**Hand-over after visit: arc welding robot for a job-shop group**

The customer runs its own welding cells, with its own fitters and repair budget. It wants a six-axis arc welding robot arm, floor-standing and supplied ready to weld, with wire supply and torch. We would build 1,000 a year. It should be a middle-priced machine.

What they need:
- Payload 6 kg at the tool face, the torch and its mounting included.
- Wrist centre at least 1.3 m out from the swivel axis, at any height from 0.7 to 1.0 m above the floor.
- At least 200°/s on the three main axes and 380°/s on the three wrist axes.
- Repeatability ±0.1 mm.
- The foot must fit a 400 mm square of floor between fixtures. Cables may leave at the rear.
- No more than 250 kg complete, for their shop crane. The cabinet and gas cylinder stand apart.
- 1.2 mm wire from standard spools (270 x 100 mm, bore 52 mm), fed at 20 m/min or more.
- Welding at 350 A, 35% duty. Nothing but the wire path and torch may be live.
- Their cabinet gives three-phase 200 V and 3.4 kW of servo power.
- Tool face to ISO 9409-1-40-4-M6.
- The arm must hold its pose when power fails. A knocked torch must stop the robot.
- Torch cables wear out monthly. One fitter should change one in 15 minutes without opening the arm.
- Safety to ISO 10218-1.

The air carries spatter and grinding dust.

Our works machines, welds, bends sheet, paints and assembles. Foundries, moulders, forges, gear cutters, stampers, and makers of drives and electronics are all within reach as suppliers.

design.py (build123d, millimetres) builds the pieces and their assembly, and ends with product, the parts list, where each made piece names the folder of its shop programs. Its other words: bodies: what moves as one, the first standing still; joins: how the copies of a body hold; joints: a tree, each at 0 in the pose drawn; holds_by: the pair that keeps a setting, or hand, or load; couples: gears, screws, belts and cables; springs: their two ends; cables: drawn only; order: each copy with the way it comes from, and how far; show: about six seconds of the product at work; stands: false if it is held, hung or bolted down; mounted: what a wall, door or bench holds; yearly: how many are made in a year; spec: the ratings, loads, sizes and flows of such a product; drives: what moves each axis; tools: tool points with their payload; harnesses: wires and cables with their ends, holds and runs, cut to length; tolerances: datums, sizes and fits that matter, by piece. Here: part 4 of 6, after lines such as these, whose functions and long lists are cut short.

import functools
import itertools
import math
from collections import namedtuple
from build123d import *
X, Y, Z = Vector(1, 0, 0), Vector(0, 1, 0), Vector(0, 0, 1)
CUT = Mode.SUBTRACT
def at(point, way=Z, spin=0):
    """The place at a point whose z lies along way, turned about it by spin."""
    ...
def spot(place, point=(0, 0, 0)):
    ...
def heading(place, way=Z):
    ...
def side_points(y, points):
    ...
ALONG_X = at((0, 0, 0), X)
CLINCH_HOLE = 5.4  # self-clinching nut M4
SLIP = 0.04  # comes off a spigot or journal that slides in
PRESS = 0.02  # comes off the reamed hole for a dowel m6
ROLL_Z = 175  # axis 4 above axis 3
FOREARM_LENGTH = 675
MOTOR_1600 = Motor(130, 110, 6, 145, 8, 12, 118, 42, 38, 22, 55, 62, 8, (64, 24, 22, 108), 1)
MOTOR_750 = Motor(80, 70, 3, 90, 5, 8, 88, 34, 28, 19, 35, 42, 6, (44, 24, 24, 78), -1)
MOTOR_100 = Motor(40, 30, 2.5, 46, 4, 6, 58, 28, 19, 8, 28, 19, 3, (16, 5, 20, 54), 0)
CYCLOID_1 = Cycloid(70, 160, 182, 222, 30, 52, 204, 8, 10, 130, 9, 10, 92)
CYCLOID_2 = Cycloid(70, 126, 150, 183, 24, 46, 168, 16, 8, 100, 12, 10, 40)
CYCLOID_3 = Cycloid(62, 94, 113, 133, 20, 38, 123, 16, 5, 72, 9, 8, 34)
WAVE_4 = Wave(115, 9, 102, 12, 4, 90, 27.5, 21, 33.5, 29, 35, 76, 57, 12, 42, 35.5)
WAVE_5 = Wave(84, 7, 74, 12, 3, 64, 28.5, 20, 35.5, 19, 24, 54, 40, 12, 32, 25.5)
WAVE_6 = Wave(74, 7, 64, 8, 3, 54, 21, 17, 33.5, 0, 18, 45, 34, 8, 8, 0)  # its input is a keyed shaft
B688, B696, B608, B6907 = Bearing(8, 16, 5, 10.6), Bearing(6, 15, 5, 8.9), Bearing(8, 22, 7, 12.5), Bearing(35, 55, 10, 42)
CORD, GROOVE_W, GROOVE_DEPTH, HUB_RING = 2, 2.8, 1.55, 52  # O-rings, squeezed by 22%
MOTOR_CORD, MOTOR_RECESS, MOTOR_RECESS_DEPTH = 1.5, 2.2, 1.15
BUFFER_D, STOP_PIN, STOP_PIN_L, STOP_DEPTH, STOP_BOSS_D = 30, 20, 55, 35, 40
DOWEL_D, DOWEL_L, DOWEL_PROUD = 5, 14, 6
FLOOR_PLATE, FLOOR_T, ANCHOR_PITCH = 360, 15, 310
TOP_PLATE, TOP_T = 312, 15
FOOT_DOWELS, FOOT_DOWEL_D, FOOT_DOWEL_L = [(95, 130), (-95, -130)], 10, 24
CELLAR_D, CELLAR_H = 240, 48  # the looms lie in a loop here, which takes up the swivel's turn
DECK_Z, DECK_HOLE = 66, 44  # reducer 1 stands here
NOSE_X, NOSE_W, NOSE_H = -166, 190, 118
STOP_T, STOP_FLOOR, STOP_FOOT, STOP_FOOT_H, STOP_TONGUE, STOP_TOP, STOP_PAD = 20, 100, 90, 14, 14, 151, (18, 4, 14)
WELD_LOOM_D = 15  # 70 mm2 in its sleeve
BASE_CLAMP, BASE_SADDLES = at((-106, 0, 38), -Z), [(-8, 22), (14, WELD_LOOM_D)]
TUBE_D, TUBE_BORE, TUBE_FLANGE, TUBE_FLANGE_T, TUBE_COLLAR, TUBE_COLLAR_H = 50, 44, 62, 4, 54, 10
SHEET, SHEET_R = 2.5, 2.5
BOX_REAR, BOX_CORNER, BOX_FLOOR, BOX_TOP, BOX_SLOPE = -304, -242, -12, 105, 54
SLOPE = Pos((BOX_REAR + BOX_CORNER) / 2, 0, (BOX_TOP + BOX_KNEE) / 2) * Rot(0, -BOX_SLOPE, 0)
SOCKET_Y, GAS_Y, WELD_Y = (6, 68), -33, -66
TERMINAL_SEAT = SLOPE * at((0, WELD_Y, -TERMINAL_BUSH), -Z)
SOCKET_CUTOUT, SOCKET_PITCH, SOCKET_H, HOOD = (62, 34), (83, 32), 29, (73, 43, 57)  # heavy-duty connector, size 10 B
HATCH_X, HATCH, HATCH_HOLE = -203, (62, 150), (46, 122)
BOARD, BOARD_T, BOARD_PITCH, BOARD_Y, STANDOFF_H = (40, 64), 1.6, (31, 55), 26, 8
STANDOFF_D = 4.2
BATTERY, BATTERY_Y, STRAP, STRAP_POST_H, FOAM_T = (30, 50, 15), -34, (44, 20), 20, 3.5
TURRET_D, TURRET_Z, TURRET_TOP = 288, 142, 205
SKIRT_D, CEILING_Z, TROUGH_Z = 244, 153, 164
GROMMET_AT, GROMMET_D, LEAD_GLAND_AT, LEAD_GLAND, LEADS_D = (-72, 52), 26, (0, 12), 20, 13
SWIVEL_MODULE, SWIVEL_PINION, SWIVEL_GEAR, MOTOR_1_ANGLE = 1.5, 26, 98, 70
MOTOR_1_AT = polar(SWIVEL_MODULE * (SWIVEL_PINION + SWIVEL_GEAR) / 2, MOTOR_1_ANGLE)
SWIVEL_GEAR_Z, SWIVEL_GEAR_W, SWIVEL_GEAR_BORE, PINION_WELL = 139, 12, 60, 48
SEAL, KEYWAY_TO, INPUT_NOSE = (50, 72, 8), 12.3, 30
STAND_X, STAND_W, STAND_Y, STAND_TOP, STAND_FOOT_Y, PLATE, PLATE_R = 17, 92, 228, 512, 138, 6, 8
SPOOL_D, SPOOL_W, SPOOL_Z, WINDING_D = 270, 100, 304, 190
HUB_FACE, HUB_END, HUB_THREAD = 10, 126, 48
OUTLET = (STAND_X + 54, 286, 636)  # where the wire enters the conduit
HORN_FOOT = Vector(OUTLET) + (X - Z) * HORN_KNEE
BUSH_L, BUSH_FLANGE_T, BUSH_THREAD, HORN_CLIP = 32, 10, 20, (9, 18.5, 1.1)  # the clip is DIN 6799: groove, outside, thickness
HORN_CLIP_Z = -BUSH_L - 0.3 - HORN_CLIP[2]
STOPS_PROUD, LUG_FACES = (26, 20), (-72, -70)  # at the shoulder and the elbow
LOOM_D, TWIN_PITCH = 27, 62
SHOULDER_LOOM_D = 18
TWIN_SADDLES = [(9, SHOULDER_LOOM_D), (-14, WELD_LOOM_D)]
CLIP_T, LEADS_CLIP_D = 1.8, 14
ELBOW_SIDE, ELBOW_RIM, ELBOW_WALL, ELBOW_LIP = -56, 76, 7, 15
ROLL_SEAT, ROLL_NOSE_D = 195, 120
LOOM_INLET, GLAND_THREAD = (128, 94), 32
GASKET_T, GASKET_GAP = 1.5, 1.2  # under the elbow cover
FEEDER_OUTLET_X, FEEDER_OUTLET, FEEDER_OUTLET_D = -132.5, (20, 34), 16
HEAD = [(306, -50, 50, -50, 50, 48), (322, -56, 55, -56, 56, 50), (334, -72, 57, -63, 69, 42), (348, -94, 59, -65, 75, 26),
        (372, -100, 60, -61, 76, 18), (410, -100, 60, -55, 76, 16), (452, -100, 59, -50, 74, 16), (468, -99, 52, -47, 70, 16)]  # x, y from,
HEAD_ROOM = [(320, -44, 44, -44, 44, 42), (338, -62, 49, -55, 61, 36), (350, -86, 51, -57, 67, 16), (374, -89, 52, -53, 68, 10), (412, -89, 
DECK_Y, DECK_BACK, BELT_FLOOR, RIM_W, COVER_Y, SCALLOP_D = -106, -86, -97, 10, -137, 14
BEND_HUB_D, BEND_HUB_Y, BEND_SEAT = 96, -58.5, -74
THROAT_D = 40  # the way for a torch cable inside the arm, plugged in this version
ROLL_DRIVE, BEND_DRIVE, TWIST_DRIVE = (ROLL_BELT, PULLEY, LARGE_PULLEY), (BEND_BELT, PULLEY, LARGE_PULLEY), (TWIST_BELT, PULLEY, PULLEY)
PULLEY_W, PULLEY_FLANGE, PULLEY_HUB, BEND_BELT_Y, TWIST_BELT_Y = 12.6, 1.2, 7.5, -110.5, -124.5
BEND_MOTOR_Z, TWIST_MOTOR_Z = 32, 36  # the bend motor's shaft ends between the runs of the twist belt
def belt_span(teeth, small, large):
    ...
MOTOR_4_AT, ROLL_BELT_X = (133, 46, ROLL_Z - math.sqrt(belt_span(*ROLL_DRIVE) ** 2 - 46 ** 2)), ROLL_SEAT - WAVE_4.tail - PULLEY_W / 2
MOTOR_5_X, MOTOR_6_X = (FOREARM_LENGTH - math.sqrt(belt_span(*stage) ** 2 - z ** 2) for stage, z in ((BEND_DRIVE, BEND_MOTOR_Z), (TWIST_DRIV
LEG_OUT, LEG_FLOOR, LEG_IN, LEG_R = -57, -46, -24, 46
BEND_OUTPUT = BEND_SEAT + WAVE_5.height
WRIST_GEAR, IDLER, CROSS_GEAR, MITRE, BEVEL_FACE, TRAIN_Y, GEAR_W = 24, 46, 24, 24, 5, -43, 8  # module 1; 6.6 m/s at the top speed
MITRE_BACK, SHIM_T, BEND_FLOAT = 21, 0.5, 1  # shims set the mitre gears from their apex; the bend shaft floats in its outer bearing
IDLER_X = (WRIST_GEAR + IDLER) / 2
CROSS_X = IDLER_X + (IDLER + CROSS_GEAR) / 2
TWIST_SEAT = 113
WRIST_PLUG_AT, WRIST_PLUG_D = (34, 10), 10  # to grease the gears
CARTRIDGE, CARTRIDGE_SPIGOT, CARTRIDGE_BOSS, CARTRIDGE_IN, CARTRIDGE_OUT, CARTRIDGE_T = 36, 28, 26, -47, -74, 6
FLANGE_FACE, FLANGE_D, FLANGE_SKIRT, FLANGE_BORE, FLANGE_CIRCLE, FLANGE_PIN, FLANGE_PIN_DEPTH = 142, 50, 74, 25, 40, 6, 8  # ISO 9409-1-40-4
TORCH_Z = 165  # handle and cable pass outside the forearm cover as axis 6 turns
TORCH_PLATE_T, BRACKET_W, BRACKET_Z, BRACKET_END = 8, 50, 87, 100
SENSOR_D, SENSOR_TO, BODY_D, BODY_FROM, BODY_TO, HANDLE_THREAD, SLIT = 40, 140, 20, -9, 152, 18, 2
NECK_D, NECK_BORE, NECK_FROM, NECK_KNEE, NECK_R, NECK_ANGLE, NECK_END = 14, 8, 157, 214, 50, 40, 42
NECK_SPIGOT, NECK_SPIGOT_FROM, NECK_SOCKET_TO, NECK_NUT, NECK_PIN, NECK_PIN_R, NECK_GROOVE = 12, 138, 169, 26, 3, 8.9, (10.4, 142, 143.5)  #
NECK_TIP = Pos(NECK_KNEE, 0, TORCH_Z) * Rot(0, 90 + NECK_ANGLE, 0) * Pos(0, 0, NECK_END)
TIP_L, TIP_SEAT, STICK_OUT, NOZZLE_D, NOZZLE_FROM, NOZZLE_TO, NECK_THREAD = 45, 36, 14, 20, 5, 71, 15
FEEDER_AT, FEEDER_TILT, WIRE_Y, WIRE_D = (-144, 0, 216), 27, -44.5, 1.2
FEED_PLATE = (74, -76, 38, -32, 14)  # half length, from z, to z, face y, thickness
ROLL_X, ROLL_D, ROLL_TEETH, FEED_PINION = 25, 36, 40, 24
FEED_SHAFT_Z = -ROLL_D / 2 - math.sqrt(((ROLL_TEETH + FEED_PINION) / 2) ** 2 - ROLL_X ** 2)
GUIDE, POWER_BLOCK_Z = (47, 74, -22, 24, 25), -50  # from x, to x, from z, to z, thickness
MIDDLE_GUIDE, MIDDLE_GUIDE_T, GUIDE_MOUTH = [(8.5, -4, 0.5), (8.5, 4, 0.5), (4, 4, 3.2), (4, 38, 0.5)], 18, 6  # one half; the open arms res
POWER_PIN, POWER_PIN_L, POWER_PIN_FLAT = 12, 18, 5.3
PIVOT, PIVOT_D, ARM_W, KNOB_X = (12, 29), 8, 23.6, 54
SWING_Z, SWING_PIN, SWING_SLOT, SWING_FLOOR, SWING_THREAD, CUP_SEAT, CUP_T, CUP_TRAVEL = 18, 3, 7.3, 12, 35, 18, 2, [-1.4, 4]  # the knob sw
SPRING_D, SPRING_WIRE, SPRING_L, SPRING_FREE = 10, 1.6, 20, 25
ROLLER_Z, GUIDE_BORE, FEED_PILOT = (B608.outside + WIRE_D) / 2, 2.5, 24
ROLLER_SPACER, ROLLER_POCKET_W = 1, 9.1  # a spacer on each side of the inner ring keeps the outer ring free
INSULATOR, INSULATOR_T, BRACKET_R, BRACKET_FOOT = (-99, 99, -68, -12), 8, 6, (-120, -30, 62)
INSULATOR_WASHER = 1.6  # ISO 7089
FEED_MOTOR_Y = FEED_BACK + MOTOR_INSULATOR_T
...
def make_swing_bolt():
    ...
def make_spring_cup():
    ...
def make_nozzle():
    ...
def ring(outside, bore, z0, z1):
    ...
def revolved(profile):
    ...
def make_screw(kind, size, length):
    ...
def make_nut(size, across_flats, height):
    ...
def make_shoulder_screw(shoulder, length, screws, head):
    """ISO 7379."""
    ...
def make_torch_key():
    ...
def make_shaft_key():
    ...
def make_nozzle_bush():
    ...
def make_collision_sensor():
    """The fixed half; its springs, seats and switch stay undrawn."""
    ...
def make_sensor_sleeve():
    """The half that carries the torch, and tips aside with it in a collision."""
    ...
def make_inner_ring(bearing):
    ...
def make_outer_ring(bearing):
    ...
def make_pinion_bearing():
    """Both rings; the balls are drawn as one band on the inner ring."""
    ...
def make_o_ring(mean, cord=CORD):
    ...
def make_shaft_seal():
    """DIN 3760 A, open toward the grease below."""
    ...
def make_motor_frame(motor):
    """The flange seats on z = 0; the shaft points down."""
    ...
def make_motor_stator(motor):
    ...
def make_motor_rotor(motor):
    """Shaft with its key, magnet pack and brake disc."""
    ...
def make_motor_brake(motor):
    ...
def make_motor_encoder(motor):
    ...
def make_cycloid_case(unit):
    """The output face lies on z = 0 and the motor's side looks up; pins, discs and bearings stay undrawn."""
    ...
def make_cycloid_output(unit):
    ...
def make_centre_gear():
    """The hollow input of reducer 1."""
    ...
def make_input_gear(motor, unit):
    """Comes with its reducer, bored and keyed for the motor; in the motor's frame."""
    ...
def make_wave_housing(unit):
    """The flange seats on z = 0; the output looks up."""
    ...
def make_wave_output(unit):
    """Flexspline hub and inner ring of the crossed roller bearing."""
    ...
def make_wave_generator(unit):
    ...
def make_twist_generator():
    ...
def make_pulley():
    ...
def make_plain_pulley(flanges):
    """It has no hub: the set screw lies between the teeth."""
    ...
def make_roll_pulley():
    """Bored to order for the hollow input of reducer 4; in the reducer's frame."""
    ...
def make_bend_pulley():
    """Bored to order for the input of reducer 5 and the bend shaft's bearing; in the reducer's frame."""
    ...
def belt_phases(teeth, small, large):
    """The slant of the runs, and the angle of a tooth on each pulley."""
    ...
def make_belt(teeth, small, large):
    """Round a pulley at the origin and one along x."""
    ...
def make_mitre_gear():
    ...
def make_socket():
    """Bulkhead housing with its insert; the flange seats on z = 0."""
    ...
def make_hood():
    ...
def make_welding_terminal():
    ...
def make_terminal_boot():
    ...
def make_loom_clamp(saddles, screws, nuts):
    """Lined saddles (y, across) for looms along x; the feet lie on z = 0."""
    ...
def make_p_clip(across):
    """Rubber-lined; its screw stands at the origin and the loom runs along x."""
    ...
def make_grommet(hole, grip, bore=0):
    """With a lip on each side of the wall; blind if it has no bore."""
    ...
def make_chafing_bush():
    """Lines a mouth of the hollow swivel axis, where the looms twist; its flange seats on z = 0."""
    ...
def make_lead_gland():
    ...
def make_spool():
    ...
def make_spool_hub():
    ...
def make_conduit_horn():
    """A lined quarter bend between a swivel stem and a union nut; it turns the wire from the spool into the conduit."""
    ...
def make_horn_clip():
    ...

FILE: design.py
def make_feed_motor():
    """Worm gear motor with its encoder; it seats on z = 0."""
    with BuildPart() as motor:
        pad(disc(0, 0, 70), Pos(), 56, 0, 6)
        rod((0, 0, 0), -Z, FEED_PILOT - 0.2, 5)
        lathe([(0, -30), (34, -30), (34, 30), (64, 40), (64, 48), (60, 48), (60, 100), (64, 100), (64, 106), (56, 118), (34, 128), (0, 128)], FEED_CAN)
        rod(spot(FEED_CAN, FEED_SOCKET), heading(FEED_CAN, -X), 22, 20)
        rod((0, 0, -5), Z, 8.1, 45, CUT)
        rod((0, 0, 9.9), Z, 42, 10.2, CUT)
        for p in moved(FEED_MOTOR_SCREWS, FEED_MOTOR.inverse()).points:
            rod(p, Z, 5, 8, CUT)
    return motor.part


def make_feed_motor_shaft():
    """With the worm wheel, and a cross hole for the pinion."""
    with BuildPart() as shaft:
        lathe([(0, -43), (8, -43), (8, 10), (40, 10), (40, 20), (8, 20), (8, 39), (0, 39)])
        rod((-5, 0, FEED_PLATE[3] - FEED_PIN_Z - FEED_MOTOR_Y), X, FEED_PIN, 10, CUT)
    return shaft.part


def make_spring_pin():
    """It springs out against its holes."""
    with BuildPart() as pin:
        add(ring(FEED_PIN + PRESS, 0.6 * FEED_PIN, 0, FEED_PIN_L))
        block(-0.1, 0.1, 0, FEED_PIN, 0, FEED_PIN_L, CUT)
    return pin.part


def plug_anchor(z, way, mode=Mode.ADD):
    # A shank and collar that the plug body closes round
    lathe([(3, 0), (16, 0), (16, 8), (22, 8), (22, 14), (3, 14)], at((0, 0, z), way), mode)


def make_power_pin():
    """A screw bears on its flat, which also stands the connector upright."""
    tip = GUIDE[1] - POWER_PIN_L
    with BuildPart() as pin:
        lathe([(3, tip + 3), (GUIDE_MOUTH, tip), (POWER_PIN - SLIP, tip), (POWER_PIN - SLIP, GUIDE[1]), (28, GUIDE[1]), (28, CONNECTOR_FROM), (3, CONNECTOR_FROM)])
        plug_anchor(CONNECTOR_FROM, Z)
        block(-5, 5, POWER_PIN_FLAT, POWER_PIN, tip + 5, tip + 13, CUT)
    return pin.part


def make_straightener():
    """Five rollers and a setting screw; along z from its stud."""
    with BuildPart() as unit:
        lathe([(0, -STUD_L), (10, -STUD_L), (10, 0), (18, 0), (18, 12), (0, 12)])
        block(-22, 22, 4, 12, 8, 76, edge=2)
        block(-11, 11, -10, 10, 68, STRAIGHTENER_L, edge=2)
        for k in range(5):
            lathe([(0, -9), (8, -9), (8, -4), (18, -4), (18, 3), (8, 3), (8, 5), (0, 5)], at((9.7 * (-1) ** k, 0, 21 + 9.5 * k), Y))
        lathe([(0, 20), (6, 20), (6, 44), (15, 44), (15, 54), (0, 54)], at((0, 8, 50), -X))
        rod((0, 0, -STUD_L), Z, 2, STUD_L + 12, CUT)
        rod((0, 0, 68), Z, 2, 4, CUT)
        rod((0, 0, STRAIGHTENER_L), -Z, 10, COUPLING_STUD + 1, CUT)
    return unit.part


def make_torch_connector():
    """The red plug body of the torch cable, along z from the feeder's middle."""
    z0, z1 = CONNECTOR_FROM, SLEEVE_FROM
    with BuildPart() as body:
        for y in (-19, 19):
            side_pad(rounded([(-19, z0, 7), (19, z0, 7), (19, z0 + 20, 8), (31, z0 + 28, 8), (31, z0 + 72, 12), (18, z1, 7), (-19, z1, 7)]), 0, y, 2, 5)
            side_pad(oblong(-9, 11, z0 + 28, z1 - 22, 3), y, y - math.copysign(1, y), mode=CUT)  # sunk panel
        rod((0, 0, z0), Z, 3, z1 - z0, CUT)
        plug_anchor(z0, Z, CUT)
        plug_anchor(z1, -Z, CUT)
    return body.part


def make_cable_sleeve():
    """Its end is slit, and the cable bends out there."""
    with BuildPart() as sleeve:
        lathe([(3, SLEEVE_FROM), (27, SLEEVE_FROM), (25, SLEEVE_STEP), (36, SLEEVE_STEP), (36, SLEEVE_STEP + 6), (SLEEVE_D, SLEEVE_STEP + 6), (SLEEVE_D, SLEEVE_TO),
               (20, SLEEVE_TO), (20, SLEEVE_SLIT), (3, SLEEVE_SLIT)])
        block(-SLEEVE_D, 0, -9.5, 9.5, SLEEVE_SLIT, SLEEVE_TO, CUT)
        plug_anchor(SLEEVE_FROM, -Z)
    return sleeve.part


def make_torch_handle():
    with BuildPart() as handle:
        lathe([(NECK_BORE, -58), (28, -58), (46, -44), (48, -8), (36, 12), (HANDLE_THREAD, 12), (HANDLE_THREAD, BODY_FROM - 1), (NECK_BORE, BODY_FROM - 1)])
        block(-9, 9, -36, -18, -32, -10, edge=3)
    return handle.part


def make_stay_band():
    pair = [(0, 0, SLEEVE_D / 2), (-(SLEEVE_D + STAY_D) / 2, 0, STAY_D / 2)]
    with BuildPart() as band:
        pad(outline(pair, -0.8) - outline(pair), Pos(0, 0, -7), 14)
        rod((-8, -SLEEVE_D / 2 - 4, 0), X, 7.5, 18)
    return band.part


def make_gas_valve():
    with BuildPart() as valve:
        block(-14, 14, -11, 11, 0, 22, edge=1)
        rod((0, 0, 22), Z, 22, VALVE_H - 22)
        for x in (-8, 8):
            rod((x, 0, 0), Z, 4, 7, CUT)
    return valve.part


# ======== Places of the turning parts, with their teeth in mesh
CENTRE_GEAR_AT = TURRET * at((0, 0, DECK_Z), Z, MOTOR_1_ANGLE)
SWIVEL_GEAR_AT = CENTRE_GEAR_AT * Pos(0, 0, SWIVEL_GEAR_Z - DECK_Z)
ROTOR_1 = TURRET * at((*MOTOR_1_AT, TURRET_TOP), Z, in_mesh(MOTOR_1_ANGLE, SWIVEL_GEAR, SWIVEL_PINION, MOTOR_1_ANGLE))
SWIVEL_PINION_AT = ROTOR_1 * Pos(0, 0, SWIVEL_GEAR_Z - 1 - TURRET_TOP)
ROLL_BELT_AT = ELBOW * at((ROLL_BELT_X, *MOTOR_4_AT[1:]), -X, math.degrees(math.atan2(MOTOR_4_AT[2] - ROLL_Z, -MOTOR_4_AT[1])))
GENERATOR_4 = ROLL_BELT_AT * at((belt_span(*ROLL_DRIVE), 0, ROLL_BELT_X - ROLL_SEAT), Z, belt_phases(*ROLL_DRIVE)[2]) * Rot(180, 0, 0)
BEND_BELT_AT, TWIST_BELT_AT = (FOREARM * at((x, y, z), Y, math.degrees(math.atan2(z, FOREARM_LENGTH - x))) for x, y, z in ((MOTOR_5_X, BEND_BELT_Y, BEND_MOTOR_Z), (MOTOR_6_X, TWIST_BELT_Y, TWIST_MOTOR_Z)))
GENERATOR_5 = BEND_BELT_AT * at((belt_span(*BEND_DRIVE), 0, BEND_SEAT - BEND_BELT_Y), Z, belt_phases(*BEND_DRIVE)[2])
PULLEYS = [BEND_BELT_AT * Rot(0, 0, belt_phases(*BEND_DRIVE)[1]) * Rot(180, 0, 0), TWIST_BELT_AT * Rot(0, 0, -90), ROLL_BELT_AT * Rot(0, 0, belt_phases(*ROLL_DRIVE)[1])]
ROTORS_100 = [PULLEYS[2] * Pos(0, 0, ROLL_BELT_X - MOTOR_4_AT[0]), PULLEYS[0] * Rot(180, 0, 0) * Pos(0, 0, BELT_FLOOR - BEND_BELT_Y), PULLEYS[1] * Pos(0, 0, BELT_FLOOR - TWIST_BELT_Y)]
TWIST_PULLEY_AT = TWIST_BELT_AT * at((belt_span(*TWIST_DRIVE), 0, 0), Z, belt_phases(*TWIST_DRIVE)[2])

KEY_WAY = heading(WRIST.inverse() * TWIST_PULLEY_AT, X)  # both keys of the bend shaft lie this way
WRIST_GEAR_ANGLE = math.degrees(math.atan2(-KEY_WAY.Z, KEY_WAY.X))
WRIST_GEAR_AT, BEND_SHAFT_AT = WRIST * at((0, TRAIN_Y, 0), Y, WRIST_GEAR_ANGLE), WRIST * at((0, 0, 0), -Y, -WRIST_GEAR_ANGLE)
IDLER_ANGLE = in_mesh(WRIST_GEAR_ANGLE, WRIST_GEAR, IDLER, 0)
IDLER_AT = WRIST * at((IDLER_X, TRAIN_Y, 0), Y, IDLER_ANGLE)
CROSS_ANGLE = in_mesh(IDLER_ANGLE, IDLER, CROSS_GEAR, 0)
CROSS_SHAFT_AT = WRIST * CROSS_AXIS * Rot(0, 0, -CROSS_ANGLE)
GENERATOR_6 = WRIST * at((TWIST_SEAT, 0, 0), X, CROSS_ANGLE + 180 / MITRE)
MITRES = [CROSS_SHAFT_AT, GENERATOR_6 * Pos(0, 0, CROSS_X - TWIST_SEAT)]
SHAFT_KEYS = [*(BEND_SHAFT_AT * Pos(0, 0, z) for z in BEND_SHAFT_KEYS), *(mitre * Pos(0, 0, CROSS_SHAFT_KEY) for mitre in MITRES)]
BEARINGS_696, PINION_BEARING = [IDLER_AT * Pos(0, 0, step[1]) for step in IDLER_BLANK.inside[::2]], SWIVEL_PINION_AT * Pos(0, 0, PINION_W)
BEARINGS_688 = [WRIST * at((0, BEND_OUTPUT, 0), Y), GENERATOR_5 * Pos(0, 0, -WAVE_5.tail - B688.width), *(WRIST * CROSS_AXIS * Pos(0, 0, z) for z in (-CARTRIDGE_IN, CROSS_SPACER[1]))]
FEED_PINION_AT = FEEDER * at((0, FEED_PLATE[3], FEED_SHAFT_Z), -Y, -90)
FEED_ROLLS = [FEEDER * at(p, -Y, in_mesh(-90, FEED_PINION, ROLL_TEETH, math.degrees(math.atan2(p.Z - FEED_SHAFT_Z, p.X)))) for p in ROLL_AXLES.points]
FEEDER_ENDS = [FEEDER, FEEDER * Pos(0, 2 * WIRE_Y, 0) * Rot(0, 0, 180)]
WIRE_OUT, WIRE_IN = FEEDER * Pos(0, WIRE_Y, 0) * Rot(0, 90, 180), FEEDER * Pos(-GUIDE[1], WIRE_Y, 0) * Rot(0, -90, 0)
COUPLINGS = [WIRE_IN * Pos(0, 0, STRAIGHTENER_L), TURRET * at(OUTLET, -X)]
HORN_AT, OUTLET_BUSH_AT = TURRET * at(OUTLET, X), TURRET * Pos(HORN_FOOT)
TWIN_CLAMP = TURRET * TURRET_CLAMP * Rot(0, 180, 0)
TORCH_AXIS = TOOL * at((0, 0, TORCH_Z), X)
SPOOL_AT = TURRET * at((STAND_X, STAND_Y, SPOOL_Z), Y)
MOTORS_750, MOTORS_100 = [TURRET * MOTOR_1, ELBOW * MOTOR_3], [ELBOW * MOTOR_4, FOREARM * MOTOR_5, FOREARM * MOTOR_6]
SET_SCREWS = [hub * at((0, 8, SET_SCREW_Z[kind]), Y) for hub, kind in
              ((PULLEYS[2], "pulley"), (PULLEYS[0], "rim"), (PULLEYS[1], "pulley"), (WRIST_GEAR_AT, "wrist"), (MITRES[0], "bevel"), (TWIST_PULLEY_AT, "rim"), (MITRES[1], "bevel"))]
ANCHORS = [Pos(p) for p in square_of(Pos(0, 0, FLOOR_T), ANCHOR_PITCH, ANCHOR_PITCH)]
WASHER_T = 3
DOWELS = [FOREARM * at(FOREARM_DOWEL, X), *(TOOL * at((TORCH_PLATE_T, *p), X) for p in BRACKET_DOWELS), *(TOOL * at(p, -Z) for p in HOLDER_DOWELS), TOOL * at(SENSOR_DOWEL, X)]
STOPS = [ARM * at(p + Y * proud, Y) for p, proud in zip(ARM_STOPS, STOPS_PROUD)]
WELD_CLIP, LEADS_CLIP = ELBOW * at(WELD_CLIP_SCREW.points[0], -Y, 180), TURRET * at(LEADS_CLIP_SCREW.points[0], Y, -90)
TROUGH_CLIP = TURRET * at(TROUGH_CLIP_SCREW.points[0], Z, 125)
PLUGS = [frame * at(p, port.out) for frame, port in ((TURRET, SWIVEL_INLET), (TURRET, SWIVEL_VENT), (TURRET, SHOULDER_OUTLET), (ARM, ARM_INLETS), (ELBOW, ELBOW_OUTLET), (BASE, SWIVEL_OUTLET)) for p in port.points]
HUB_RINGS = [BASE * REDUCER_1 * Pos(0, 0, TUBE_COLLAR_H / 2), *(ARM * hub * Pos(0, 0, -GROOVE_DEPTH / 2) for hub in (ARM_FOOT, ARM_HEAD))]
CLINCH_NUTS = {sheet: [BASE * at(p - s.out * SHEET, -s.out) for s in sets for p in s.points] for sheet, sets in (("Housing", (PANEL_SCREWS, PANEL_REAR_SCREWS)), ("Panel", (SOCKET_SCREWS, HATCH_SCREWS)))}
END_CAPS = [WRIST * CROSS_AXIS * Pos(0, 0, -CARTRIDGE_OUT), HAND * ALONG_X * Pos(0, 0, TOOL_FLANGE.inside[1][2])]
ROLLER_AT, SWING_AT, KNOB_AT = at((ROLL_X, WIRE_Y - B608.width / 2, ROLLER_Z), Y), Pos(KNOB_X, WIRE_Y, SWING_Z), Pos(KNOB_X, WIRE_Y, SWING_Z + CUP_SEAT + CUP_T)


def placed(screws, *frames):
    screw = make_screw(screws.kind, screws.size, screws.length)
    return [frame * at(p + screws.out * screws.grip, screws.out) * screw for frame in frames for p in screws.points]


def case_seal(unit):
    return Pos(0, 0, unit.flange_to + 6 + GROOVE_W / 2) * make_o_ring(unit.body - GROOVE_DEPTH)


def motor_seal(motor):
    return Pos(0, 0, -MOTOR_RECESS_DEPTH / 2) * make_o_ring(motor.pilot + MOTOR_CORD + 1, MOTOR_CORD)


if __name__ == "__main__":
    frame_750, stator_750, rotor_750, brake_750, encoder_750 = (make(MOTOR_750) for make in (make_motor_frame, make_motor_stator, make_motor_rotor, make_motor_brake, make_motor_encoder))
    frame_100, stator_100, rotor_100, brake_100, encoder_100 = (make(MOTOR_100) for make in (make_motor_frame, make_motor_stator, make_motor_rotor, make_motor_brake, make_motor_encoder))
    washer, nut, panel_nut, socket, hood, pulley = ring(30, 17, 0, WASHER_T), make_nut(16, 24, 14.8), make_nut(20, 24, 5), make_socket(), make_hood(), make_pulley()
    clinch_nut = revolved([(4, -0.9), (CLINCH_HOLE, -0.9), (CLINCH_HOLE, 0), (7.9, 0), (7.9, 2), (4, 2)])
    coupling = revolved([(2.5, -COUPLING_STUD), (10, -COUPLING_STUD), (10, 0), (16, 0), (16, 18), (25, 20), (25, 38), (18, 42), (13, 42), (13, 54), (2.5, 54)])
    weld_clamp, grease_plug = make_loom_clamp([(0, WELD_LOOM_D)], CLAMP_SCREWS, False), make_screw("ISO4026", PLUG_D, PLUG_L)
    feed_roll, pressure_arm, (pinion_inner, pinion_outer) = make_feed_roll(), make_pressure_arm(), make_pinion_bearing()
    swing_bolt, spring_cup, knob = make_swing_bolt(), make_spring_cup(), revolved([(5, SPRING_L), (20, SPRING_L), (20, SPRING_L + 14), (16, SPRING_L + 16), (5, SPRING_L + 16)])
    assembly = Compound(children=[
        Location() * make_floor_plate(),  # Floor plate-1
        Pos(0, 0, FLOOR_T) * make_column(),  # Column-1
        BASE * Pos(0, 0, -TOP_T) * make_top_plate(),  # Top plate-1
        *[place * ring(16, 0, -FLOOR_T, 24) for place in ANCHORS],  # Anchor
        *[place * washer for place in ANCHORS],  # Anchor washer
        *[place * Pos(0, 0, WASHER_T) * nut for place in ANCHORS],  # Anchor nut
        BASE * make_base(),  # Base-1
        *placed(FOOT_BOLTS, BASE),  # Foot bolt
        *[BASE * at(p - Z * TOP_T, -Z) * washer for p in FOOT_BOLTS.points],  # Foot washer
        *[BASE * at(p - Z * (TOP_T + WASHER_T), -Z) * nut for p in FOOT_BOLTS.points],  # Foot nut
        *[BASE * Pos(*p, -TOP_T) * ring(FOOT_DOWEL_D, 0, 0, FOOT_DOWEL_L) for p in FOOT_DOWELS],  # Foot dowel
        BASE * make_swivel_stop(),  # Swivel stop-1
        *placed(STOP_SCREWS, BASE),  # Swivel stop screw
        *[BASE * Pos(NOSE_X + STOP_T / 2, side * (STOP_TONGUE + STOP_PAD[1]) / 2, STOP_TOP - 1 - STOP_PAD[2] / 2) * Box(*STOP_PAD) for side in (-1, 1)],  # Stop pad
        *[place * Pos(0, 0, -STOP_PIN_L) * ring(STOP_PIN, 0, 0, STOP_PIN_L) for place in STOPS],  # Stop pin
        *[place * ring(BUFFER_D, STOP_PIN + 0.1, -18, 0) for place in STOPS],  # Buffer
        BASE * BASE_CLAMP * make_loom_clamp(BASE_SADDLES, TWIN_SCREWS, False),  # Base clamp-1
        *placed(BASE_CLAMP_SCREWS, BASE),  # Base clamp screw
        BASE * make_connector_housing(),  # Connector housing-1
        *placed(HOUSING_SCREWS, BASE),  # Housing screw
        *placed(BASE_EARTH, BASE),  # Base earth screw
        *[place * clinch_nut for place in CLINCH_NUTS["Housing"]],  # Housing clinch nut
        BASE * make_connector_panel(),  # Connector panel-1
        *[place * clinch_nut for place in CLINCH_NUTS["Panel"]],  # Panel clinch nut
        *placed(PANEL_SCREWS, BASE),  # Panel screw
        *placed(PANEL_REAR_SCREWS, BASE),  # Panel rear screw
        *[BASE * SLOPE * Pos(0, y) * socket for y in SOCKET_Y],  # Socket
        *placed(SOCKET_SCREWS, BASE),  # Socket screw
        *[BASE * SLOPE * Pos(0, y, SOCKET_H) * hood for y in SOCKET_Y],  # Plug hood
        BASE * SLOPE * Pos(0, WELD_Y) * make_welding_terminal(),  # Welding terminal-1
        *[place * ring(18, 8.4, LUG_T, LUG_T + LUG_WASHER) for place in (FEEDER * at(WELD_BOLT.points[0], -Y), BASE * TERMINAL_SEAT)],  # Lug washer
        BASE * TERMINAL_SEAT * Pos(0, 0, LUG_T + LUG_WASHER) * make_nut(8, 13, 6.8),  # Terminal nut-1
        BASE * SLOPE * at((0, WELD_Y, -SHEET), -Z) * panel_nut,  # Panel nut-1
        BASE * SLOPE * Pos(0, WELD_Y) * make_terminal_boot(),  # Terminal boot-1
        BASE * SLOPE * Pos(0, GAS_Y) * revolved([(4, -18), (12, -18), (12, 0), (18, 0), (18, 6), (13, 6), (13, 26), (4, 26)]),  # Gas union-1
        BASE * SLOPE * at((0, GAS_Y, -SHEET), -Z) * make_nut(12, 17, 5),  # Gas union nut-1
        BASE * make_battery_hatch(),  # Battery hatch-1
        *placed(HATCH_SCREWS, BASE),  # Hatch screw
        *[BASE * at(p + Z * STANDOFF_H, -Z) * ring(STANDOFF_D, 3, 0, STANDOFF_H) for p in BOARD_SCREWS.points],  # Standoff
        BASE * BOARD_AT * make_battery_board(),  # Battery board-1
        *placed(BOARD_SCREWS, BASE),  # Board screw
        BASE * Pos(HATCH_X, BATTERY_Y, BOX_TOP - BATTERY[2] / 2) * Box(*BATTERY),  # Battery pack-1
        *[BASE * at(p + Z * STRAP_POST_H, -Z) * ring(STANDOFF_D, 3, 0, STRAP_POST_H) for p in STRAP_SCREWS.points],  # Strap standoff
        BASE * make_battery_strap(),  # Battery strap-1
        BASE * STRAP_AT * Pos(0, 0, -FOAM_T / 2) * Box(BATTERY[0] - 4, STRAP[1], FOAM_T),  # Battery pad-1
        *placed(STRAP_SCREWS, BASE),  # Strap screw
        BASE * REDUCER_1 * make_cable_tube(),  # Cable tube-1
        *[BASE * place * make_chafing_bush() for place in (at((0, 0, CELLAR_H), -Z), Pos(0, 0, TROUGH_Z + 1))],  # Chafing bush
        *[place * make_o_ring(HUB_RING) for place in HUB_RINGS],  # Hub O-ring
        BASE * Pos(DRAIN_AT - Z * MOTOR_RECESS_DEPTH / 2) * make_o_ring(DRAIN_RING + MOTOR_CORD, MOTOR_CORD),  # Drain O-ring-1
        BASE * REDUCER_1 * make_cycloid_output(CYCLOID_1),  # Swivel reducer carrier-1
        *placed(SWIVEL_HUB, BASE),  # Swivel hub screw
        TURRET * REDUCER_1 * make_cycloid_case(CYCLOID_1),  # Swivel reducer case-1
        TURRET * REDUCER_1 * case_seal(CYCLOID_1),  # Swivel O-ring-1
        *placed(SWIVEL_CASE, TURRET),  # Swivel case screw
        CENTRE_GEAR_AT * make_centre_gear(),  # Swivel reducer input-1
        SWIVEL_GEAR_AT * make_swivel_gear(),  # Swivel gear-1
        *placed(SWIVEL_GEAR_SCREWS, SWIVEL_GEAR_AT),  # Swivel gear screw
        TURRET * make_turret(),  # Turret-1
        TURRET * Pos(0, 0, CEILING_Z) * make_shaft_seal(),  # Shaft seal-1
        *[place * grease_plug for place in PLUGS],  # Grease plug
        *[place * motor_seal(MOTOR_750) for place in MOTORS_750],  # Motor 750 O-ring
        *[place * frame_750 for place in MOTORS_750],  # Motor 750 frame
        *[place * stator_750 for place in MOTORS_750],  # Motor 750 stator
        *[place * rotor_750 for place in (ROTOR_1, MOTORS_750[1])],  # Motor 750 rotor
        *[place * brake_750 for place in MOTORS_750],  # Motor 750 brake
        *[place * encoder_750 for place in MOTORS_750],  # Motor 750 encoder
        *placed(SWIVEL_MOTOR, TURRET),  # Swivel motor screw
        SWIVEL_PINION_AT * make_swivel_pinion(),  # Swivel pinion-1
        PINION_BEARING * pinion_inner,  # Pinion bearing inner-1
        PINION_BEARING * pinion_outer,  # Pinion bearing outer-1
        SWIVEL_PINION_AT * at((MOTOR_750.shaft / 2 + 7.4, 0, SET_SCREW_Z["swivel"]), X) * make_screw("ISO4026", 5, 5),  # Key set screw-1
        TURRET * REDUCER_2 * make_cycloid_case(CYCLOID_2),  # Shoulder reducer case-1
        TURRET * REDUCER_2 * case_seal(CYCLOID_2),  # Shoulder O-ring-1
        *placed(SHOULDER_CASE, TURRET),  # Shoulder case screw
        TURRET * MOTOR_2 * make_motor_frame(MOTOR_1600),  # Motor 1600 frame-1
        TURRET * MOTOR_2 * make_motor_stator(MOTOR_1600),  # Motor 1600 stator-1
        TURRET * MOTOR_2 * make_motor_rotor(MOTOR_1600),  # Motor 1600 rotor-1
        TURRET * MOTOR_2 * make_motor_brake(MOTOR_1600),  # Motor 1600 brake-1
        TURRET * MOTOR_2 * make_motor_encoder(MOTOR_1600),  # Motor 1600 encoder-1
        TURRET * MOTOR_2 * motor_seal(MOTOR_1600),  # Motor 1600 O-ring-1
        *placed(SHOULDER_MOTOR, TURRET),  # Shoulder motor screw
        TURRET * MOTOR_2 * make_input_gear(MOTOR_1600, CYCLOID_2),  # Shoulder input gear-1
        TURRET * MOTOR_2 * at((0, 0, -MOTOR_1600.shaft_l - INPUT_NOSE), -Z) * make_screw("ISO4762", 5, 40),  # Input gear screw-1
        TURRET * make_turret_cover(),  # Turret cover-1
        *placed(TURRET_COVER_SCREWS, TURRET),  # Turret cover screw
        TURRET * Pos(*GROMMET_AT, TURRET_TOP + SHEET) * make_grommet(GROMMET_D, SHEET),  # Turret grommet-1
        TURRET * Pos(*LEAD_GLAND_AT, TURRET_TOP + SHEET) * make_lead_gland(),  # Lead gland-1
        TURRET * at((*LEAD_GLAND_AT, TURRET_TOP), -Z) * panel_nut,  # Panel nut-2
        LEADS_CLIP * make_p_clip(LEADS_CLIP_D),  # Leads clip-1
        *placed(LEADS_CLIP_SCREW, TURRET),  # Leads clip screw
        TURRET * make_side_panel(),  # Side panel-1
        *placed(SIDE_PANEL_SCREWS, TURRET),  # Side panel screw
        TWIN_CLAMP * make_loom_clamp(TWIN_SADDLES, TWIN_SCREWS, True),  # Twin clamp-1
        *placed(TWIN_SCREWS, TURRET * TURRET_CLAMP),  # Twin clamp screw
        CLAMPS[0] * Rot(180, 0, 0) * make_loom_clamp([(0, SHOULDER_LOOM_D)], CLAMP_SCREWS, True),  # Shoulder loom clamp-1
        CLAMPS[1] * Rot(180, 0, 0) * make_loom_clamp([(0, LOOM_D)], CLAMP_SCREWS, True),  # Elbow loom clamp-1
        *[clamp * Pos(0, 0, SHEET) * weld_clamp for clamp in CLAMPS],  # Welding loom clamp
        *placed(CLAMP_SCREWS, *CLAMPS),  # Clamp screw
        TURRET * make_spool_stand(),  # Spool stand-1
        *placed(STAND_SCREWS, TURRET),  # Stand screw
        TURRET * make_outlet_bracket(),  # Outlet bracket-1
        *placed(OUTLET_SCREWS, TURRET),  # Outlet bracket screw
        *[TURRET * at(p + Y * PLATE, Y) * make_nut(8, 13, 6.8) for p in OUTLET_SCREWS.points],  # Outlet bracket nut
        SPOOL_AT * revolved([(0, -24), (16, -24), (16, 0), (60, 0), (60, 4), (24, 4), (24, HUB_END), (40, HUB_END), (40, HUB_END + 6), (0, HUB_END + 6)]),  # Spool spindle-1
        SPOOL_AT * at((0, 0, -PLATE), -Z) * nut,  # Spindle nut-1
        SPOOL_AT * make_spool_hub(),  # Spool hub-1
        SPOOL_AT * Pos(0, 0, HUB_FACE) * make_spool(),  # Wire spool-1
        SPOOL_AT * ring(76, HUB_THREAD, HUB_FACE + SPOOL_W, HUB_END),  # Spool nut-1
        ARM * ARM_FOOT * make_cycloid_output(CYCLOID_2),  # Shoulder reducer carrier-1
        ARM * make_lower_arm(),  # Lower arm-1
        *placed(SHOULDER_HUB, ARM),  # Shoulder hub screw
        *placed(ELBOW_HUB, ARM),  # Elbow hub screw
        ARM * make_shoulder_cap(),  # Shoulder cap-1
        *placed(SHOULDER_CAP_SCREWS, ARM),  # Shoulder cap screw
        ARM * make_elbow_cap(),  # Elbow cap-1
        *placed(ELBOW_CAP_SCREWS, ARM),  # Elbow cap screw
        *placed(ARM_EARTH, ARM),  # Arm earth screw
        ARM * make_arm_cover(),  # Arm cover-1
        *placed(ARM_COVER_SCREWS, ARM),  # Arm cover screw
        ARM * ARM_HEAD * make_cycloid_output(CYCLOID_3),  # Elbow reducer carrier-1
        ELBOW * REDUCER_3 * make_cycloid_case(CYCLOID_3),  # Elbow reducer case-1
        ELBOW * REDUCER_3 * case_seal(CYCLOID_3),  # Elbow O-ring-1
        *placed(ELBOW_CASE, ELBOW),  # Elbow case screw
        ELBOW * make_elbow_housing(),  # Elbow housing-1
        *placed(ELBOW_MOTOR, ELBOW),  # Elbow motor screw
        ELBOW * MOTOR_3 * make_input_gear(MOTOR_750, CYCLOID_3),  # Elbow input gear-1
        ELBOW * MOTOR_3 * at((0, 0, -MOTOR_750.shaft_l - INPUT_NOSE), -Z) * make_screw("ISO4762", 5, 40),  # Input gear screw-2
        ELBOW * FRONT_AT * make_front_cover(),  # Front cover-1
        *placed(FRONT_COVER_SCREWS, ELBOW),  # Front cover screw
        *[place * make_p_clip(WELD_LOOM_D) for place in (WELD_CLIP, TROUGH_CLIP)],  # Welding clip
        *placed(TROUGH_CLIP_SCREW, TURRET),  # Trough clip screw
        *placed(WELD_CLIP_SCREW, ELBOW),  # Welding clip screw
        ELBOW * make_elbow_gasket(),  # Elbow gasket-1
        ELBOW * Pos(0, GASKET_GAP, 0) * make_elbow_cover(),  # Elbow cover-1
        *placed(ELBOW_COVER_SCREWS, ELBOW),  # Elbow cover screw
        ELBOW * at((LOOM_INLET[0], ELBOW_SIDE - 6, LOOM_INLET[1]), -Y) * revolved([(LOOM_D, -10), (GLAND_THREAD, -10), (GLAND_THREAD, 0), (39, 0), (39, 6), (33, 12), (LOOM_D, 12)]),  # Loom gland-1
        ELBOW * at((FEEDER_OUTLET_X, *FEEDER_OUTLET), -X) * make_grommet(FEEDER_OUTLET_D, ELBOW_WALL, 11),  # Elbow grommet-1
        *[place * frame_100 for place in MOTORS_100],  # Motor 100 frame
        *[place * stator_100 for place in MOTORS_100],  # Motor 100 stator
        *[place * rotor_100 for place in ROTORS_100],  # Motor 100 rotor
        *[place * brake_100 for place in MOTORS_100],  # Motor 100 brake
        *[place * encoder_100 for place in MOTORS_100],  # Motor 100 encoder
        ELBOW * make_roll_motor_seat(),  # Roll motor seat-1
        *placed(ROLL_MOTOR, ELBOW),  # Roll motor screw
        *placed(ROLL_SEAT_SCREWS, ELBOW),  # Roll seat screw
        ROLL_BELT_AT * make_belt(*ROLL_DRIVE),  # Roll belt-1
        *[place * make_screw("ISO4026", 4, 4) for place in SET_SCREWS],  # Set screw
        GENERATOR_4 * make_roll_pulley(),  # Roll pulley-1
        *placed(ROLL_PULLEY_SCREWS, GENERATOR_4),  # Roll pulley screw
        GENERATOR_4 * make_wave_generator(WAVE_4),  # Roll wave generator-1
        ELBOW * REDUCER_4 * make_wave_housing(WAVE_4),  # Roll reducer housing-1
        *placed(ROLL_CASE, ELBOW),  # Roll case screw
        FOREARM * ROLL_OUTPUT * make_wave_output(WAVE_4),  # Roll reducer output-1
        FOREARM * ALONG_X * make_collar(),  # Collar-1

        *placed(ROLL_HUB, FOREARM * ALONG_X),  # Roll hub screw
        FOREARM * ALONG_X * make_liner(),  # Liner-1
        FOREARM * make_forearm(),  # Forearm-1
        *placed(FOREARM_SCREWS, FOREARM),  # Forearm screw
        *[place * Pos(0, 0, DOWEL_PROUD - DOWEL_L) * ring(DOWEL_D, 0, 0, DOWEL_L) for place in DOWELS],  # Dowel
        FOREARM * at((HEAD[-1][0], 0, 0), X) * make_grommet(THROAT_D, HEAD[-1][0] - HEAD_ROOM[-1][0]),  # Throat plug-1
        FOREARM * make_bend_motor_seat(),  # Bend motor seat-1
        *placed(BEND_MOTOR, FOREARM),  # Bend motor screw
        *placed(BEND_SEAT_SCREWS, FOREARM),  # Bend seat screw
        FOREARM * make_twist_motor_seat(),  # Twist motor seat-1
        *placed(TWIST_MOTOR, FOREARM),  # Twist motor screw
        *placed(TWIST_SEAT_SCREWS, FOREARM),  # Twist seat screw
        *[place * pulley for place in (PULLEYS[2], PULLEYS[1])],  # Motor pulley
        PULLEYS[0] * make_plain_pulley(2),  # Bend motor pulley-1
        GENERATOR_5 * make_bend_pulley(),  # Bend pulley-1
        *placed(BEND_PULLEY_SCREWS, GENERATOR_5),  # Bend pulley screw
        TWIST_PULLEY_AT * make_plain_pulley(1),  # Twist pulley-1
        BEND_BELT_AT * make_belt(*BEND_DRIVE),  # Bend belt-1
        TWIST_BELT_AT * make_belt(*TWIST_DRIVE),  # Twist belt-1
        FOREARM * make_forearm_cover(),  # Forearm cover-1
        *placed(FOREARM_COVER_SCREWS, FOREARM),  # Forearm cover screw
        FOREARM * REDUCER_5 * make_wave_housing(WAVE_5),  # Bend reducer housing-1
        *placed(BEND_CASE, FOREARM),  # Bend case screw
        GENERATOR_5 * make_wave_generator(WAVE_5),  # Bend wave generator-1
        WRIST * BEND_OUTPUT_AT * make_wave_output(WAVE_5),  # Bend reducer output-1
        WRIST * make_wrist_body(),  # Wrist body-1
        *placed(BEND_HUB, WRIST),  # Bend hub screw
        BEND_SHAFT_AT * make_bend_shaft(),  # Bend shaft-1
        *[place * make_shaft_key() for place in SHAFT_KEYS],  # Shaft key
        *[place * make_inner_ring(B688) for place in BEARINGS_688],  # Bearing 688 inner
        *[place * make_outer_ring(B688) for place in BEARINGS_688],  # Bearing 688 outer
        WRIST_GEAR_AT * make_wrist_gear(),  # Wrist gear-1
        WRIST_GEAR_AT * ring(10, 8.1, BEND_OUTPUT + B688.width - TRAIN_Y, 0),  # Wrist gear spacer-1
        IDLER_AT * make_idler(),  # Idler-1
        *[place * make_inner_ring(B696) for place in BEARINGS_696],  # Bearing 696 inner
        *[place * make_outer_ring(B696) for place in BEARINGS_696],  # Bearing 696 outer
        *[place * ring(8, 6.1, -3, 0) for place in BEARINGS_696],  # Idler spacer
        WRIST * at(IDLER_SCREW.points[0], Y) * make_shoulder_screw(B696.bore, 16, IDLER_SCREW, 10),  # Idler screw-1
        CROSS_SHAFT_AT * make_cross_shaft(),  # Cross shaft-1
        CROSS_SHAFT_AT * ring(10, 8.1, *CROSS_SPACER),  # Cross shaft spacer-1
        CROSS_SHAFT_AT * Pos(CROSS_END_SCREW.points[0]) * ring(9, 4.3, 0, CROSS_END_SCREW.grip),  # Cross shaft washer-1
        *placed(CROSS_END_SCREW, CROSS_SHAFT_AT),  # Cross shaft screw
        WRIST * CROSS_AXIS * make_cartridge(),  # Cartridge-1
        *[place * ring(B688.outside + 0.25, 0, -4.5, -0.5) for place in END_CAPS],  # End cap
        *placed(CARTRIDGE_SCREWS, WRIST),  # Cartridge screw
        MITRES[0] * make_mitre_gear(),  # Bevel pinion-1
        MITRES[1] * make_mitre_gear(),  # Bevel gear-1
        *[place * ring(14, 8.1, MITRE_BACK, MITRE_BACK + SHIM_T) for place in MITRES],  # Shim
        WRIST * make_wrist_cover(),  # Wrist cover-1
        *placed(WRIST_COVER_SCREWS, WRIST),  # Wrist cover screw
        WRIST * at(side_points(LEG_IN + SHEET, [WRIST_PLUG_AT])[0], Y) * make_grommet(WRIST_PLUG_D, SHEET),  # Wrist plug-1
        GENERATOR_6 * make_twist_generator(),  # Twist wave generator-1
        WRIST * REDUCER_6 * make_wave_housing(WAVE_6),  # Twist reducer housing-1
        *placed(TWIST_CASE, WRIST),  # Twist case screw
        HAND * REDUCER_6 * make_wave_output(WAVE_6),  # Twist reducer output-1
        HAND * ALONG_X * make_tool_flange(),  # Tool flange-1
        *placed(FLANGE_SCREWS, HAND * ALONG_X),  # Flange screw
        TOOL * at((TORCH_PLATE_T, FLANGE_CIRCLE / 2, 0), -X) * ring(FLANGE_PIN, 0, 0, 14),  # Flange pin-1
        TOOL * make_torch_plate(),  # Torch plate-1
        TOOL * ALONG_X * make_torch_spigot(),  # Torch spigot-1
        *placed(TORCH_PLATE_SCREWS, TOOL),  # Torch plate screw
        TOOL * make_torch_bracket(),  # Torch bracket-1
        *placed(TORCH_BRACKET_SCREWS, TOOL),  # Torch bracket screw
        TOOL * make_torch_holder(),  # Torch holder-1
        *placed(HOLDER_SCREWS, TOOL),  # Holder screw
        *placed(PINCH_SCREWS, TOOL),  # Pinch screw
        TORCH_AXIS * make_collision_sensor(),  # Collision sensor-1
        TORCH_AXIS * make_sensor_sleeve(),  # Sensor sleeve-1
        TORCH_AXIS * make_torch_body(),  # Torch body-1
        TORCH_AXIS * make_torch_key(),  # Torch key-1
        TOOL * make_torch_neck(),  # Torch neck-1
        TOOL * make_neck_sleeve(),  # Neck sleeve-1
        TORCH_AXIS * make_neck_plug(),  # Neck plug-1
        TORCH_AXIS * Pos(0, 0, sum(NECK_GROOVE[1:]) / 2) * make_o_ring(NECK_SPIGOT - 1, 1),  # Neck O-ring-1
        TORCH_AXIS * Pos(NECK_PIN_R, 0, BODY_TO - 5) * ring(NECK_PIN, 0, 0, 8),  # Neck pin-1
        TORCH_AXIS * revolved([(NECK_NUT, 142), (32, 142), (32, 158), (28, 160), (18.3, 160), (18.3, NECK_FROM), (NECK_NUT, NECK_FROM)]),  # Neck nut-1
        TOOL * NECK_TIP * make_diffuser(),  # Diffuser-1
        TOOL * NECK_TIP * Pos(0, 0, TIP_SEAT) * make_contact_tip(),  # Contact tip-1
        TOOL * NECK_TIP * make_nozzle_bush(),  # Nozzle bush-1
        TOOL * NECK_TIP * make_nozzle(),  # Nozzle-1
        TORCH_AXIS * make_torch_handle(),  # Torch handle-1
        TORCH_AXIS * revolved([(NECK_BORE, -58), (27, -58), (22, -84), (NECK_BORE, -84)]),  # Handle boot-1
        ELBOW * make_feeder_bracket(),  # Feeder bracket-1
        *placed(BRACKET_SCREWS, ELBOW),  # Feeder bracket screw
        FEEDER * make_insulator(),  # Insulator-1
        *[FEEDER * at(p + s.out * INSULATOR_T, s.out) * ring(12, 6.4, 0, INSULATOR_WASHER) for s in (FEED_PLATE_SCREWS, INSULATOR_SCREWS) for p in s.points],  # Insulator washer
        *placed(INSULATOR_SCREWS, FEEDER),  # Insulator screw
        FEEDER * make_feed_plate(),  # Feed plate-1
        *placed(FEED_PLATE_SCREWS, FEEDER),  # Feed plate screw
        *placed(WELD_BOLT, FEEDER),  # Welding cable bolt
        FEEDER * make_motor_insulator(),  # Motor insulator-1
        *placed(MOTOR_INSULATOR_SCREWS, FEEDER),  # Motor insulator screw
        FEEDER * FEED_MOTOR * make_feed_motor(),  # Feed motor-1
        FEEDER * FEED_MOTOR * make_feed_motor_shaft(),  # Feed motor shaft-1
        *placed(FEED_MOTOR_SCREWS, FEEDER),  # Feed motor screw
        FEED_PINION_AT * make_feed_pinion(),  # Feed pinion-1
        FEED_PINION_AT * make_pinion_hub(),  # Pinion hub-1
        FEED_PINION_AT * at((0, -FEED_PIN_L / 2, FEED_PIN_Z), Y) * make_spring_pin(),  # Feed pinion pin-1
        *[place * feed_roll for place in FEED_ROLLS],  # Feed roll
        *[place * ring(14.04, 10, 2, 18) for place in FEED_ROLLS],  # Roll bush
        *[place * make_shoulder_screw(10, 20, ROLL_AXLES, 16) for place in FEED_ROLLS],  # Roll axle
        FEEDER_ENDS[0] * make_power_block(),  # Power block-1
        FEEDER_ENDS[1] * make_wire_guide(),  # Wire guide-1
        *placed(GUIDE_SCREWS, FEEDER),  # Guide screw
        FEEDER * make_middle_guide(),  # Middle guide-1
        *placed(MIDDLE_GUIDE_SCREWS, FEEDER),  # Middle guide screw
        *[end * pressure_arm for end in FEEDER_ENDS],  # Pressure arm
        *[FEEDER * at(p, -Y) * make_shoulder_screw(PIVOT_D, 25, ARM_PIVOTS, 13) for p in ARM_PIVOTS.points],  # Arm pivot
        *[FEEDER * at((p.X, WIRE_Y + side * ARM_W / 2, p.Z), Y * side) * ring(16, 8.4, 0, 0.5) for p in ARM_PIVOTS.points for side in (1, -1)],  # Wave washer
        *[end * ROLLER_AT * make_inner_ring(B608) for end in FEEDER_ENDS],  # Pressure roller inner
        *[end * ROLLER_AT * make_outer_ring(B608) for end in FEEDER_ENDS],  # Pressure roller outer
        *[end * ROLLER_AT * Pos(0, 0, z) * ring(12, 8.1, 0, ROLLER_SPACER) for end in FEEDER_ENDS for z in (-ROLLER_SPACER, B608.width)],  # Roller spacer
        *[end * ROLLER_AT * Pos(0, 0, -8.5) * ring(B608.bore, 0, 0, 24) for end in FEEDER_ENDS],  # Roller pin
        *[end * SWING_AT * swing_bolt for end in FEEDER_ENDS],  # Swing bolt
        *[end * SWING_AT * at((0, -12, 0), Y) * ring(SWING_PIN, 0, 0, 24) for end in FEEDER_ENDS],  # Swing pin
        *[end * KNOB_AT * spring_cup for end in FEEDER_ENDS],  # Spring cup
        *[end * KNOB_AT * make_pressure_spring() for end in FEEDER_ENDS],  # Pressure spring
        *[end * KNOB_AT * knob for end in FEEDER_ENDS],  # Pressure knob
        FEEDER * VALVE * make_gas_valve(),  # Gas valve-1
        *placed(VALVE_SCREWS, FEEDER),  # Valve screw
        WIRE_IN * make_straightener(),  # Wire straightener-1
        *[place * coupling for place in COUPLINGS],  # Conduit coupling
        COUPLINGS[0] * revolved([(2.5, 54), (12.8, 54), (12.8, 42), (19, 42), (19, 58), (15, 62), (14, 112), (2.5, 112)]),  # Conduit sleeve-1
        HORN_AT * make_conduit_horn(),  # Conduit horn-1
        OUTLET_BUSH_AT * make_outlet_bush(),  # Outlet bush-1
        OUTLET_BUSH_AT * at((0, 0, -BUSH_FLANGE_T - PLATE), -Z) * panel_nut,  # Panel nut-3
        OUTLET_BUSH_AT * Pos(0, 0, HORN_CLIP_Z) * make_horn_clip(),  # Horn clip-1
        WIRE_OUT * make_power_pin(),  # Power pin-1
        *placed(POWER_PIN_SCREW, FEEDER),  # Power pin screw
        WIRE_OUT * make_torch_connector(),  # Torch connector-1
        WIRE_OUT * make_cable_sleeve(),  # Cable sleeve-1
        ELBOW * make_stay_foot(),  # Stay foot-1
        *placed(STAY_SCREWS, ELBOW),  # Stay screw
        ELBOW * make_cable_stay(),  # Cable stay-1
        WIRE_OUT * Pos(0, 0, BAND_X) * make_stay_band(),  # Stay band-1
    ])


# ======== The product
IVORY, SLATE, OXIDE, BLACK = "#e2e0d3 paint", "#45484d paint", "#5f3632 paint", "#1d1e21 paint"
STEEL, STRONG_STEEL, SHEET_STEEL, GEAR_STEEL = "mild steel S235", "structural steel S355", "steel DC01", "case-hardening steel 16MnCr5"
CAST_ALLOY, BAR_ALLOY = "aluminium A356", "aluminium 6061-T6"
MADE = [
    (STEEL, OXIDE, "Floor plate, Column, Top plate"), ("cast iron", SLATE, "Base, Turret"),
    ("ductile iron", IVORY, "Lower arm"),  # bears the hub screws and stop pins
    (CAST_ALLOY, IVORY, "Elbow housing, Elbow cover, Forearm, Forearm cover, Wrist body"),
    (SHEET_STEEL, SLATE, "Connector housing, Connector panel, Battery hatch, Battery strap"), (SHEET_STEEL, IVORY, "Turret cover, Shoulder cap, Elbow cap, Front cover, Wrist cover"),
    (STRONG_STEEL, SLATE, "Side panel"), (STRONG_STEEL, IVORY, "Arm cover"), (STRONG_STEEL, BLACK, "Cable stay"), (STRONG_STEEL, "blackened steel", "Swivel stop"), ("rubber NBR", "black rubber", "Elbow gasket"),
    (STEEL, BLACK, "Spool stand, Outlet bracket, Feeder bracket, Stay foot"), (STEEL, "zinc steel", "Bend motor seat, Twist motor seat, Torch plate, Torch bracket"),
    (GEAR_STEEL, "steel", "Wrist gear, Idler, Cross shaft, Feed roll, Feed pinion"),
    ("alloy steel 42CrMo4", "steel", "Swivel gear, Swivel pinion, Bend shaft"),  # quenched and tempered in the bar; the teeth are finished last, so no quench warps them
    ("steel C45", "blackened steel", "Cable tube, Tool flange, Torch spigot"), (BAR_ALLOY, IVORY, "Collar, Cartridge"), (BAR_ALLOY, "aluminium", "Roll motor seat"),
    (BAR_ALLOY, "#55564f paint", "Feed plate, Pressure arm"), (BAR_ALLOY, BLACK, "Torch holder"), ("acetal (POM)", "black plastic", "Liner, Outlet bush"), ("phenolic laminate", "black plastic", "Insulator, Motor insulator, Pinion hub"),
    ("brass C360", "brass", "Wire guide, Middle guide, Power block, Spring cup, Torch body, Neck plug, Diffuser"), ("copper", "copper", "Torch neck, Contact tip"), ("copper", "#4a4a48 chrome", "Nozzle"),
    ("free-cutting steel 11SMnPb30", "zinc steel", "Swing bolt"), ("spring steel", "steel", "Pressure spring"), ("FR4", "green", "Battery board")]
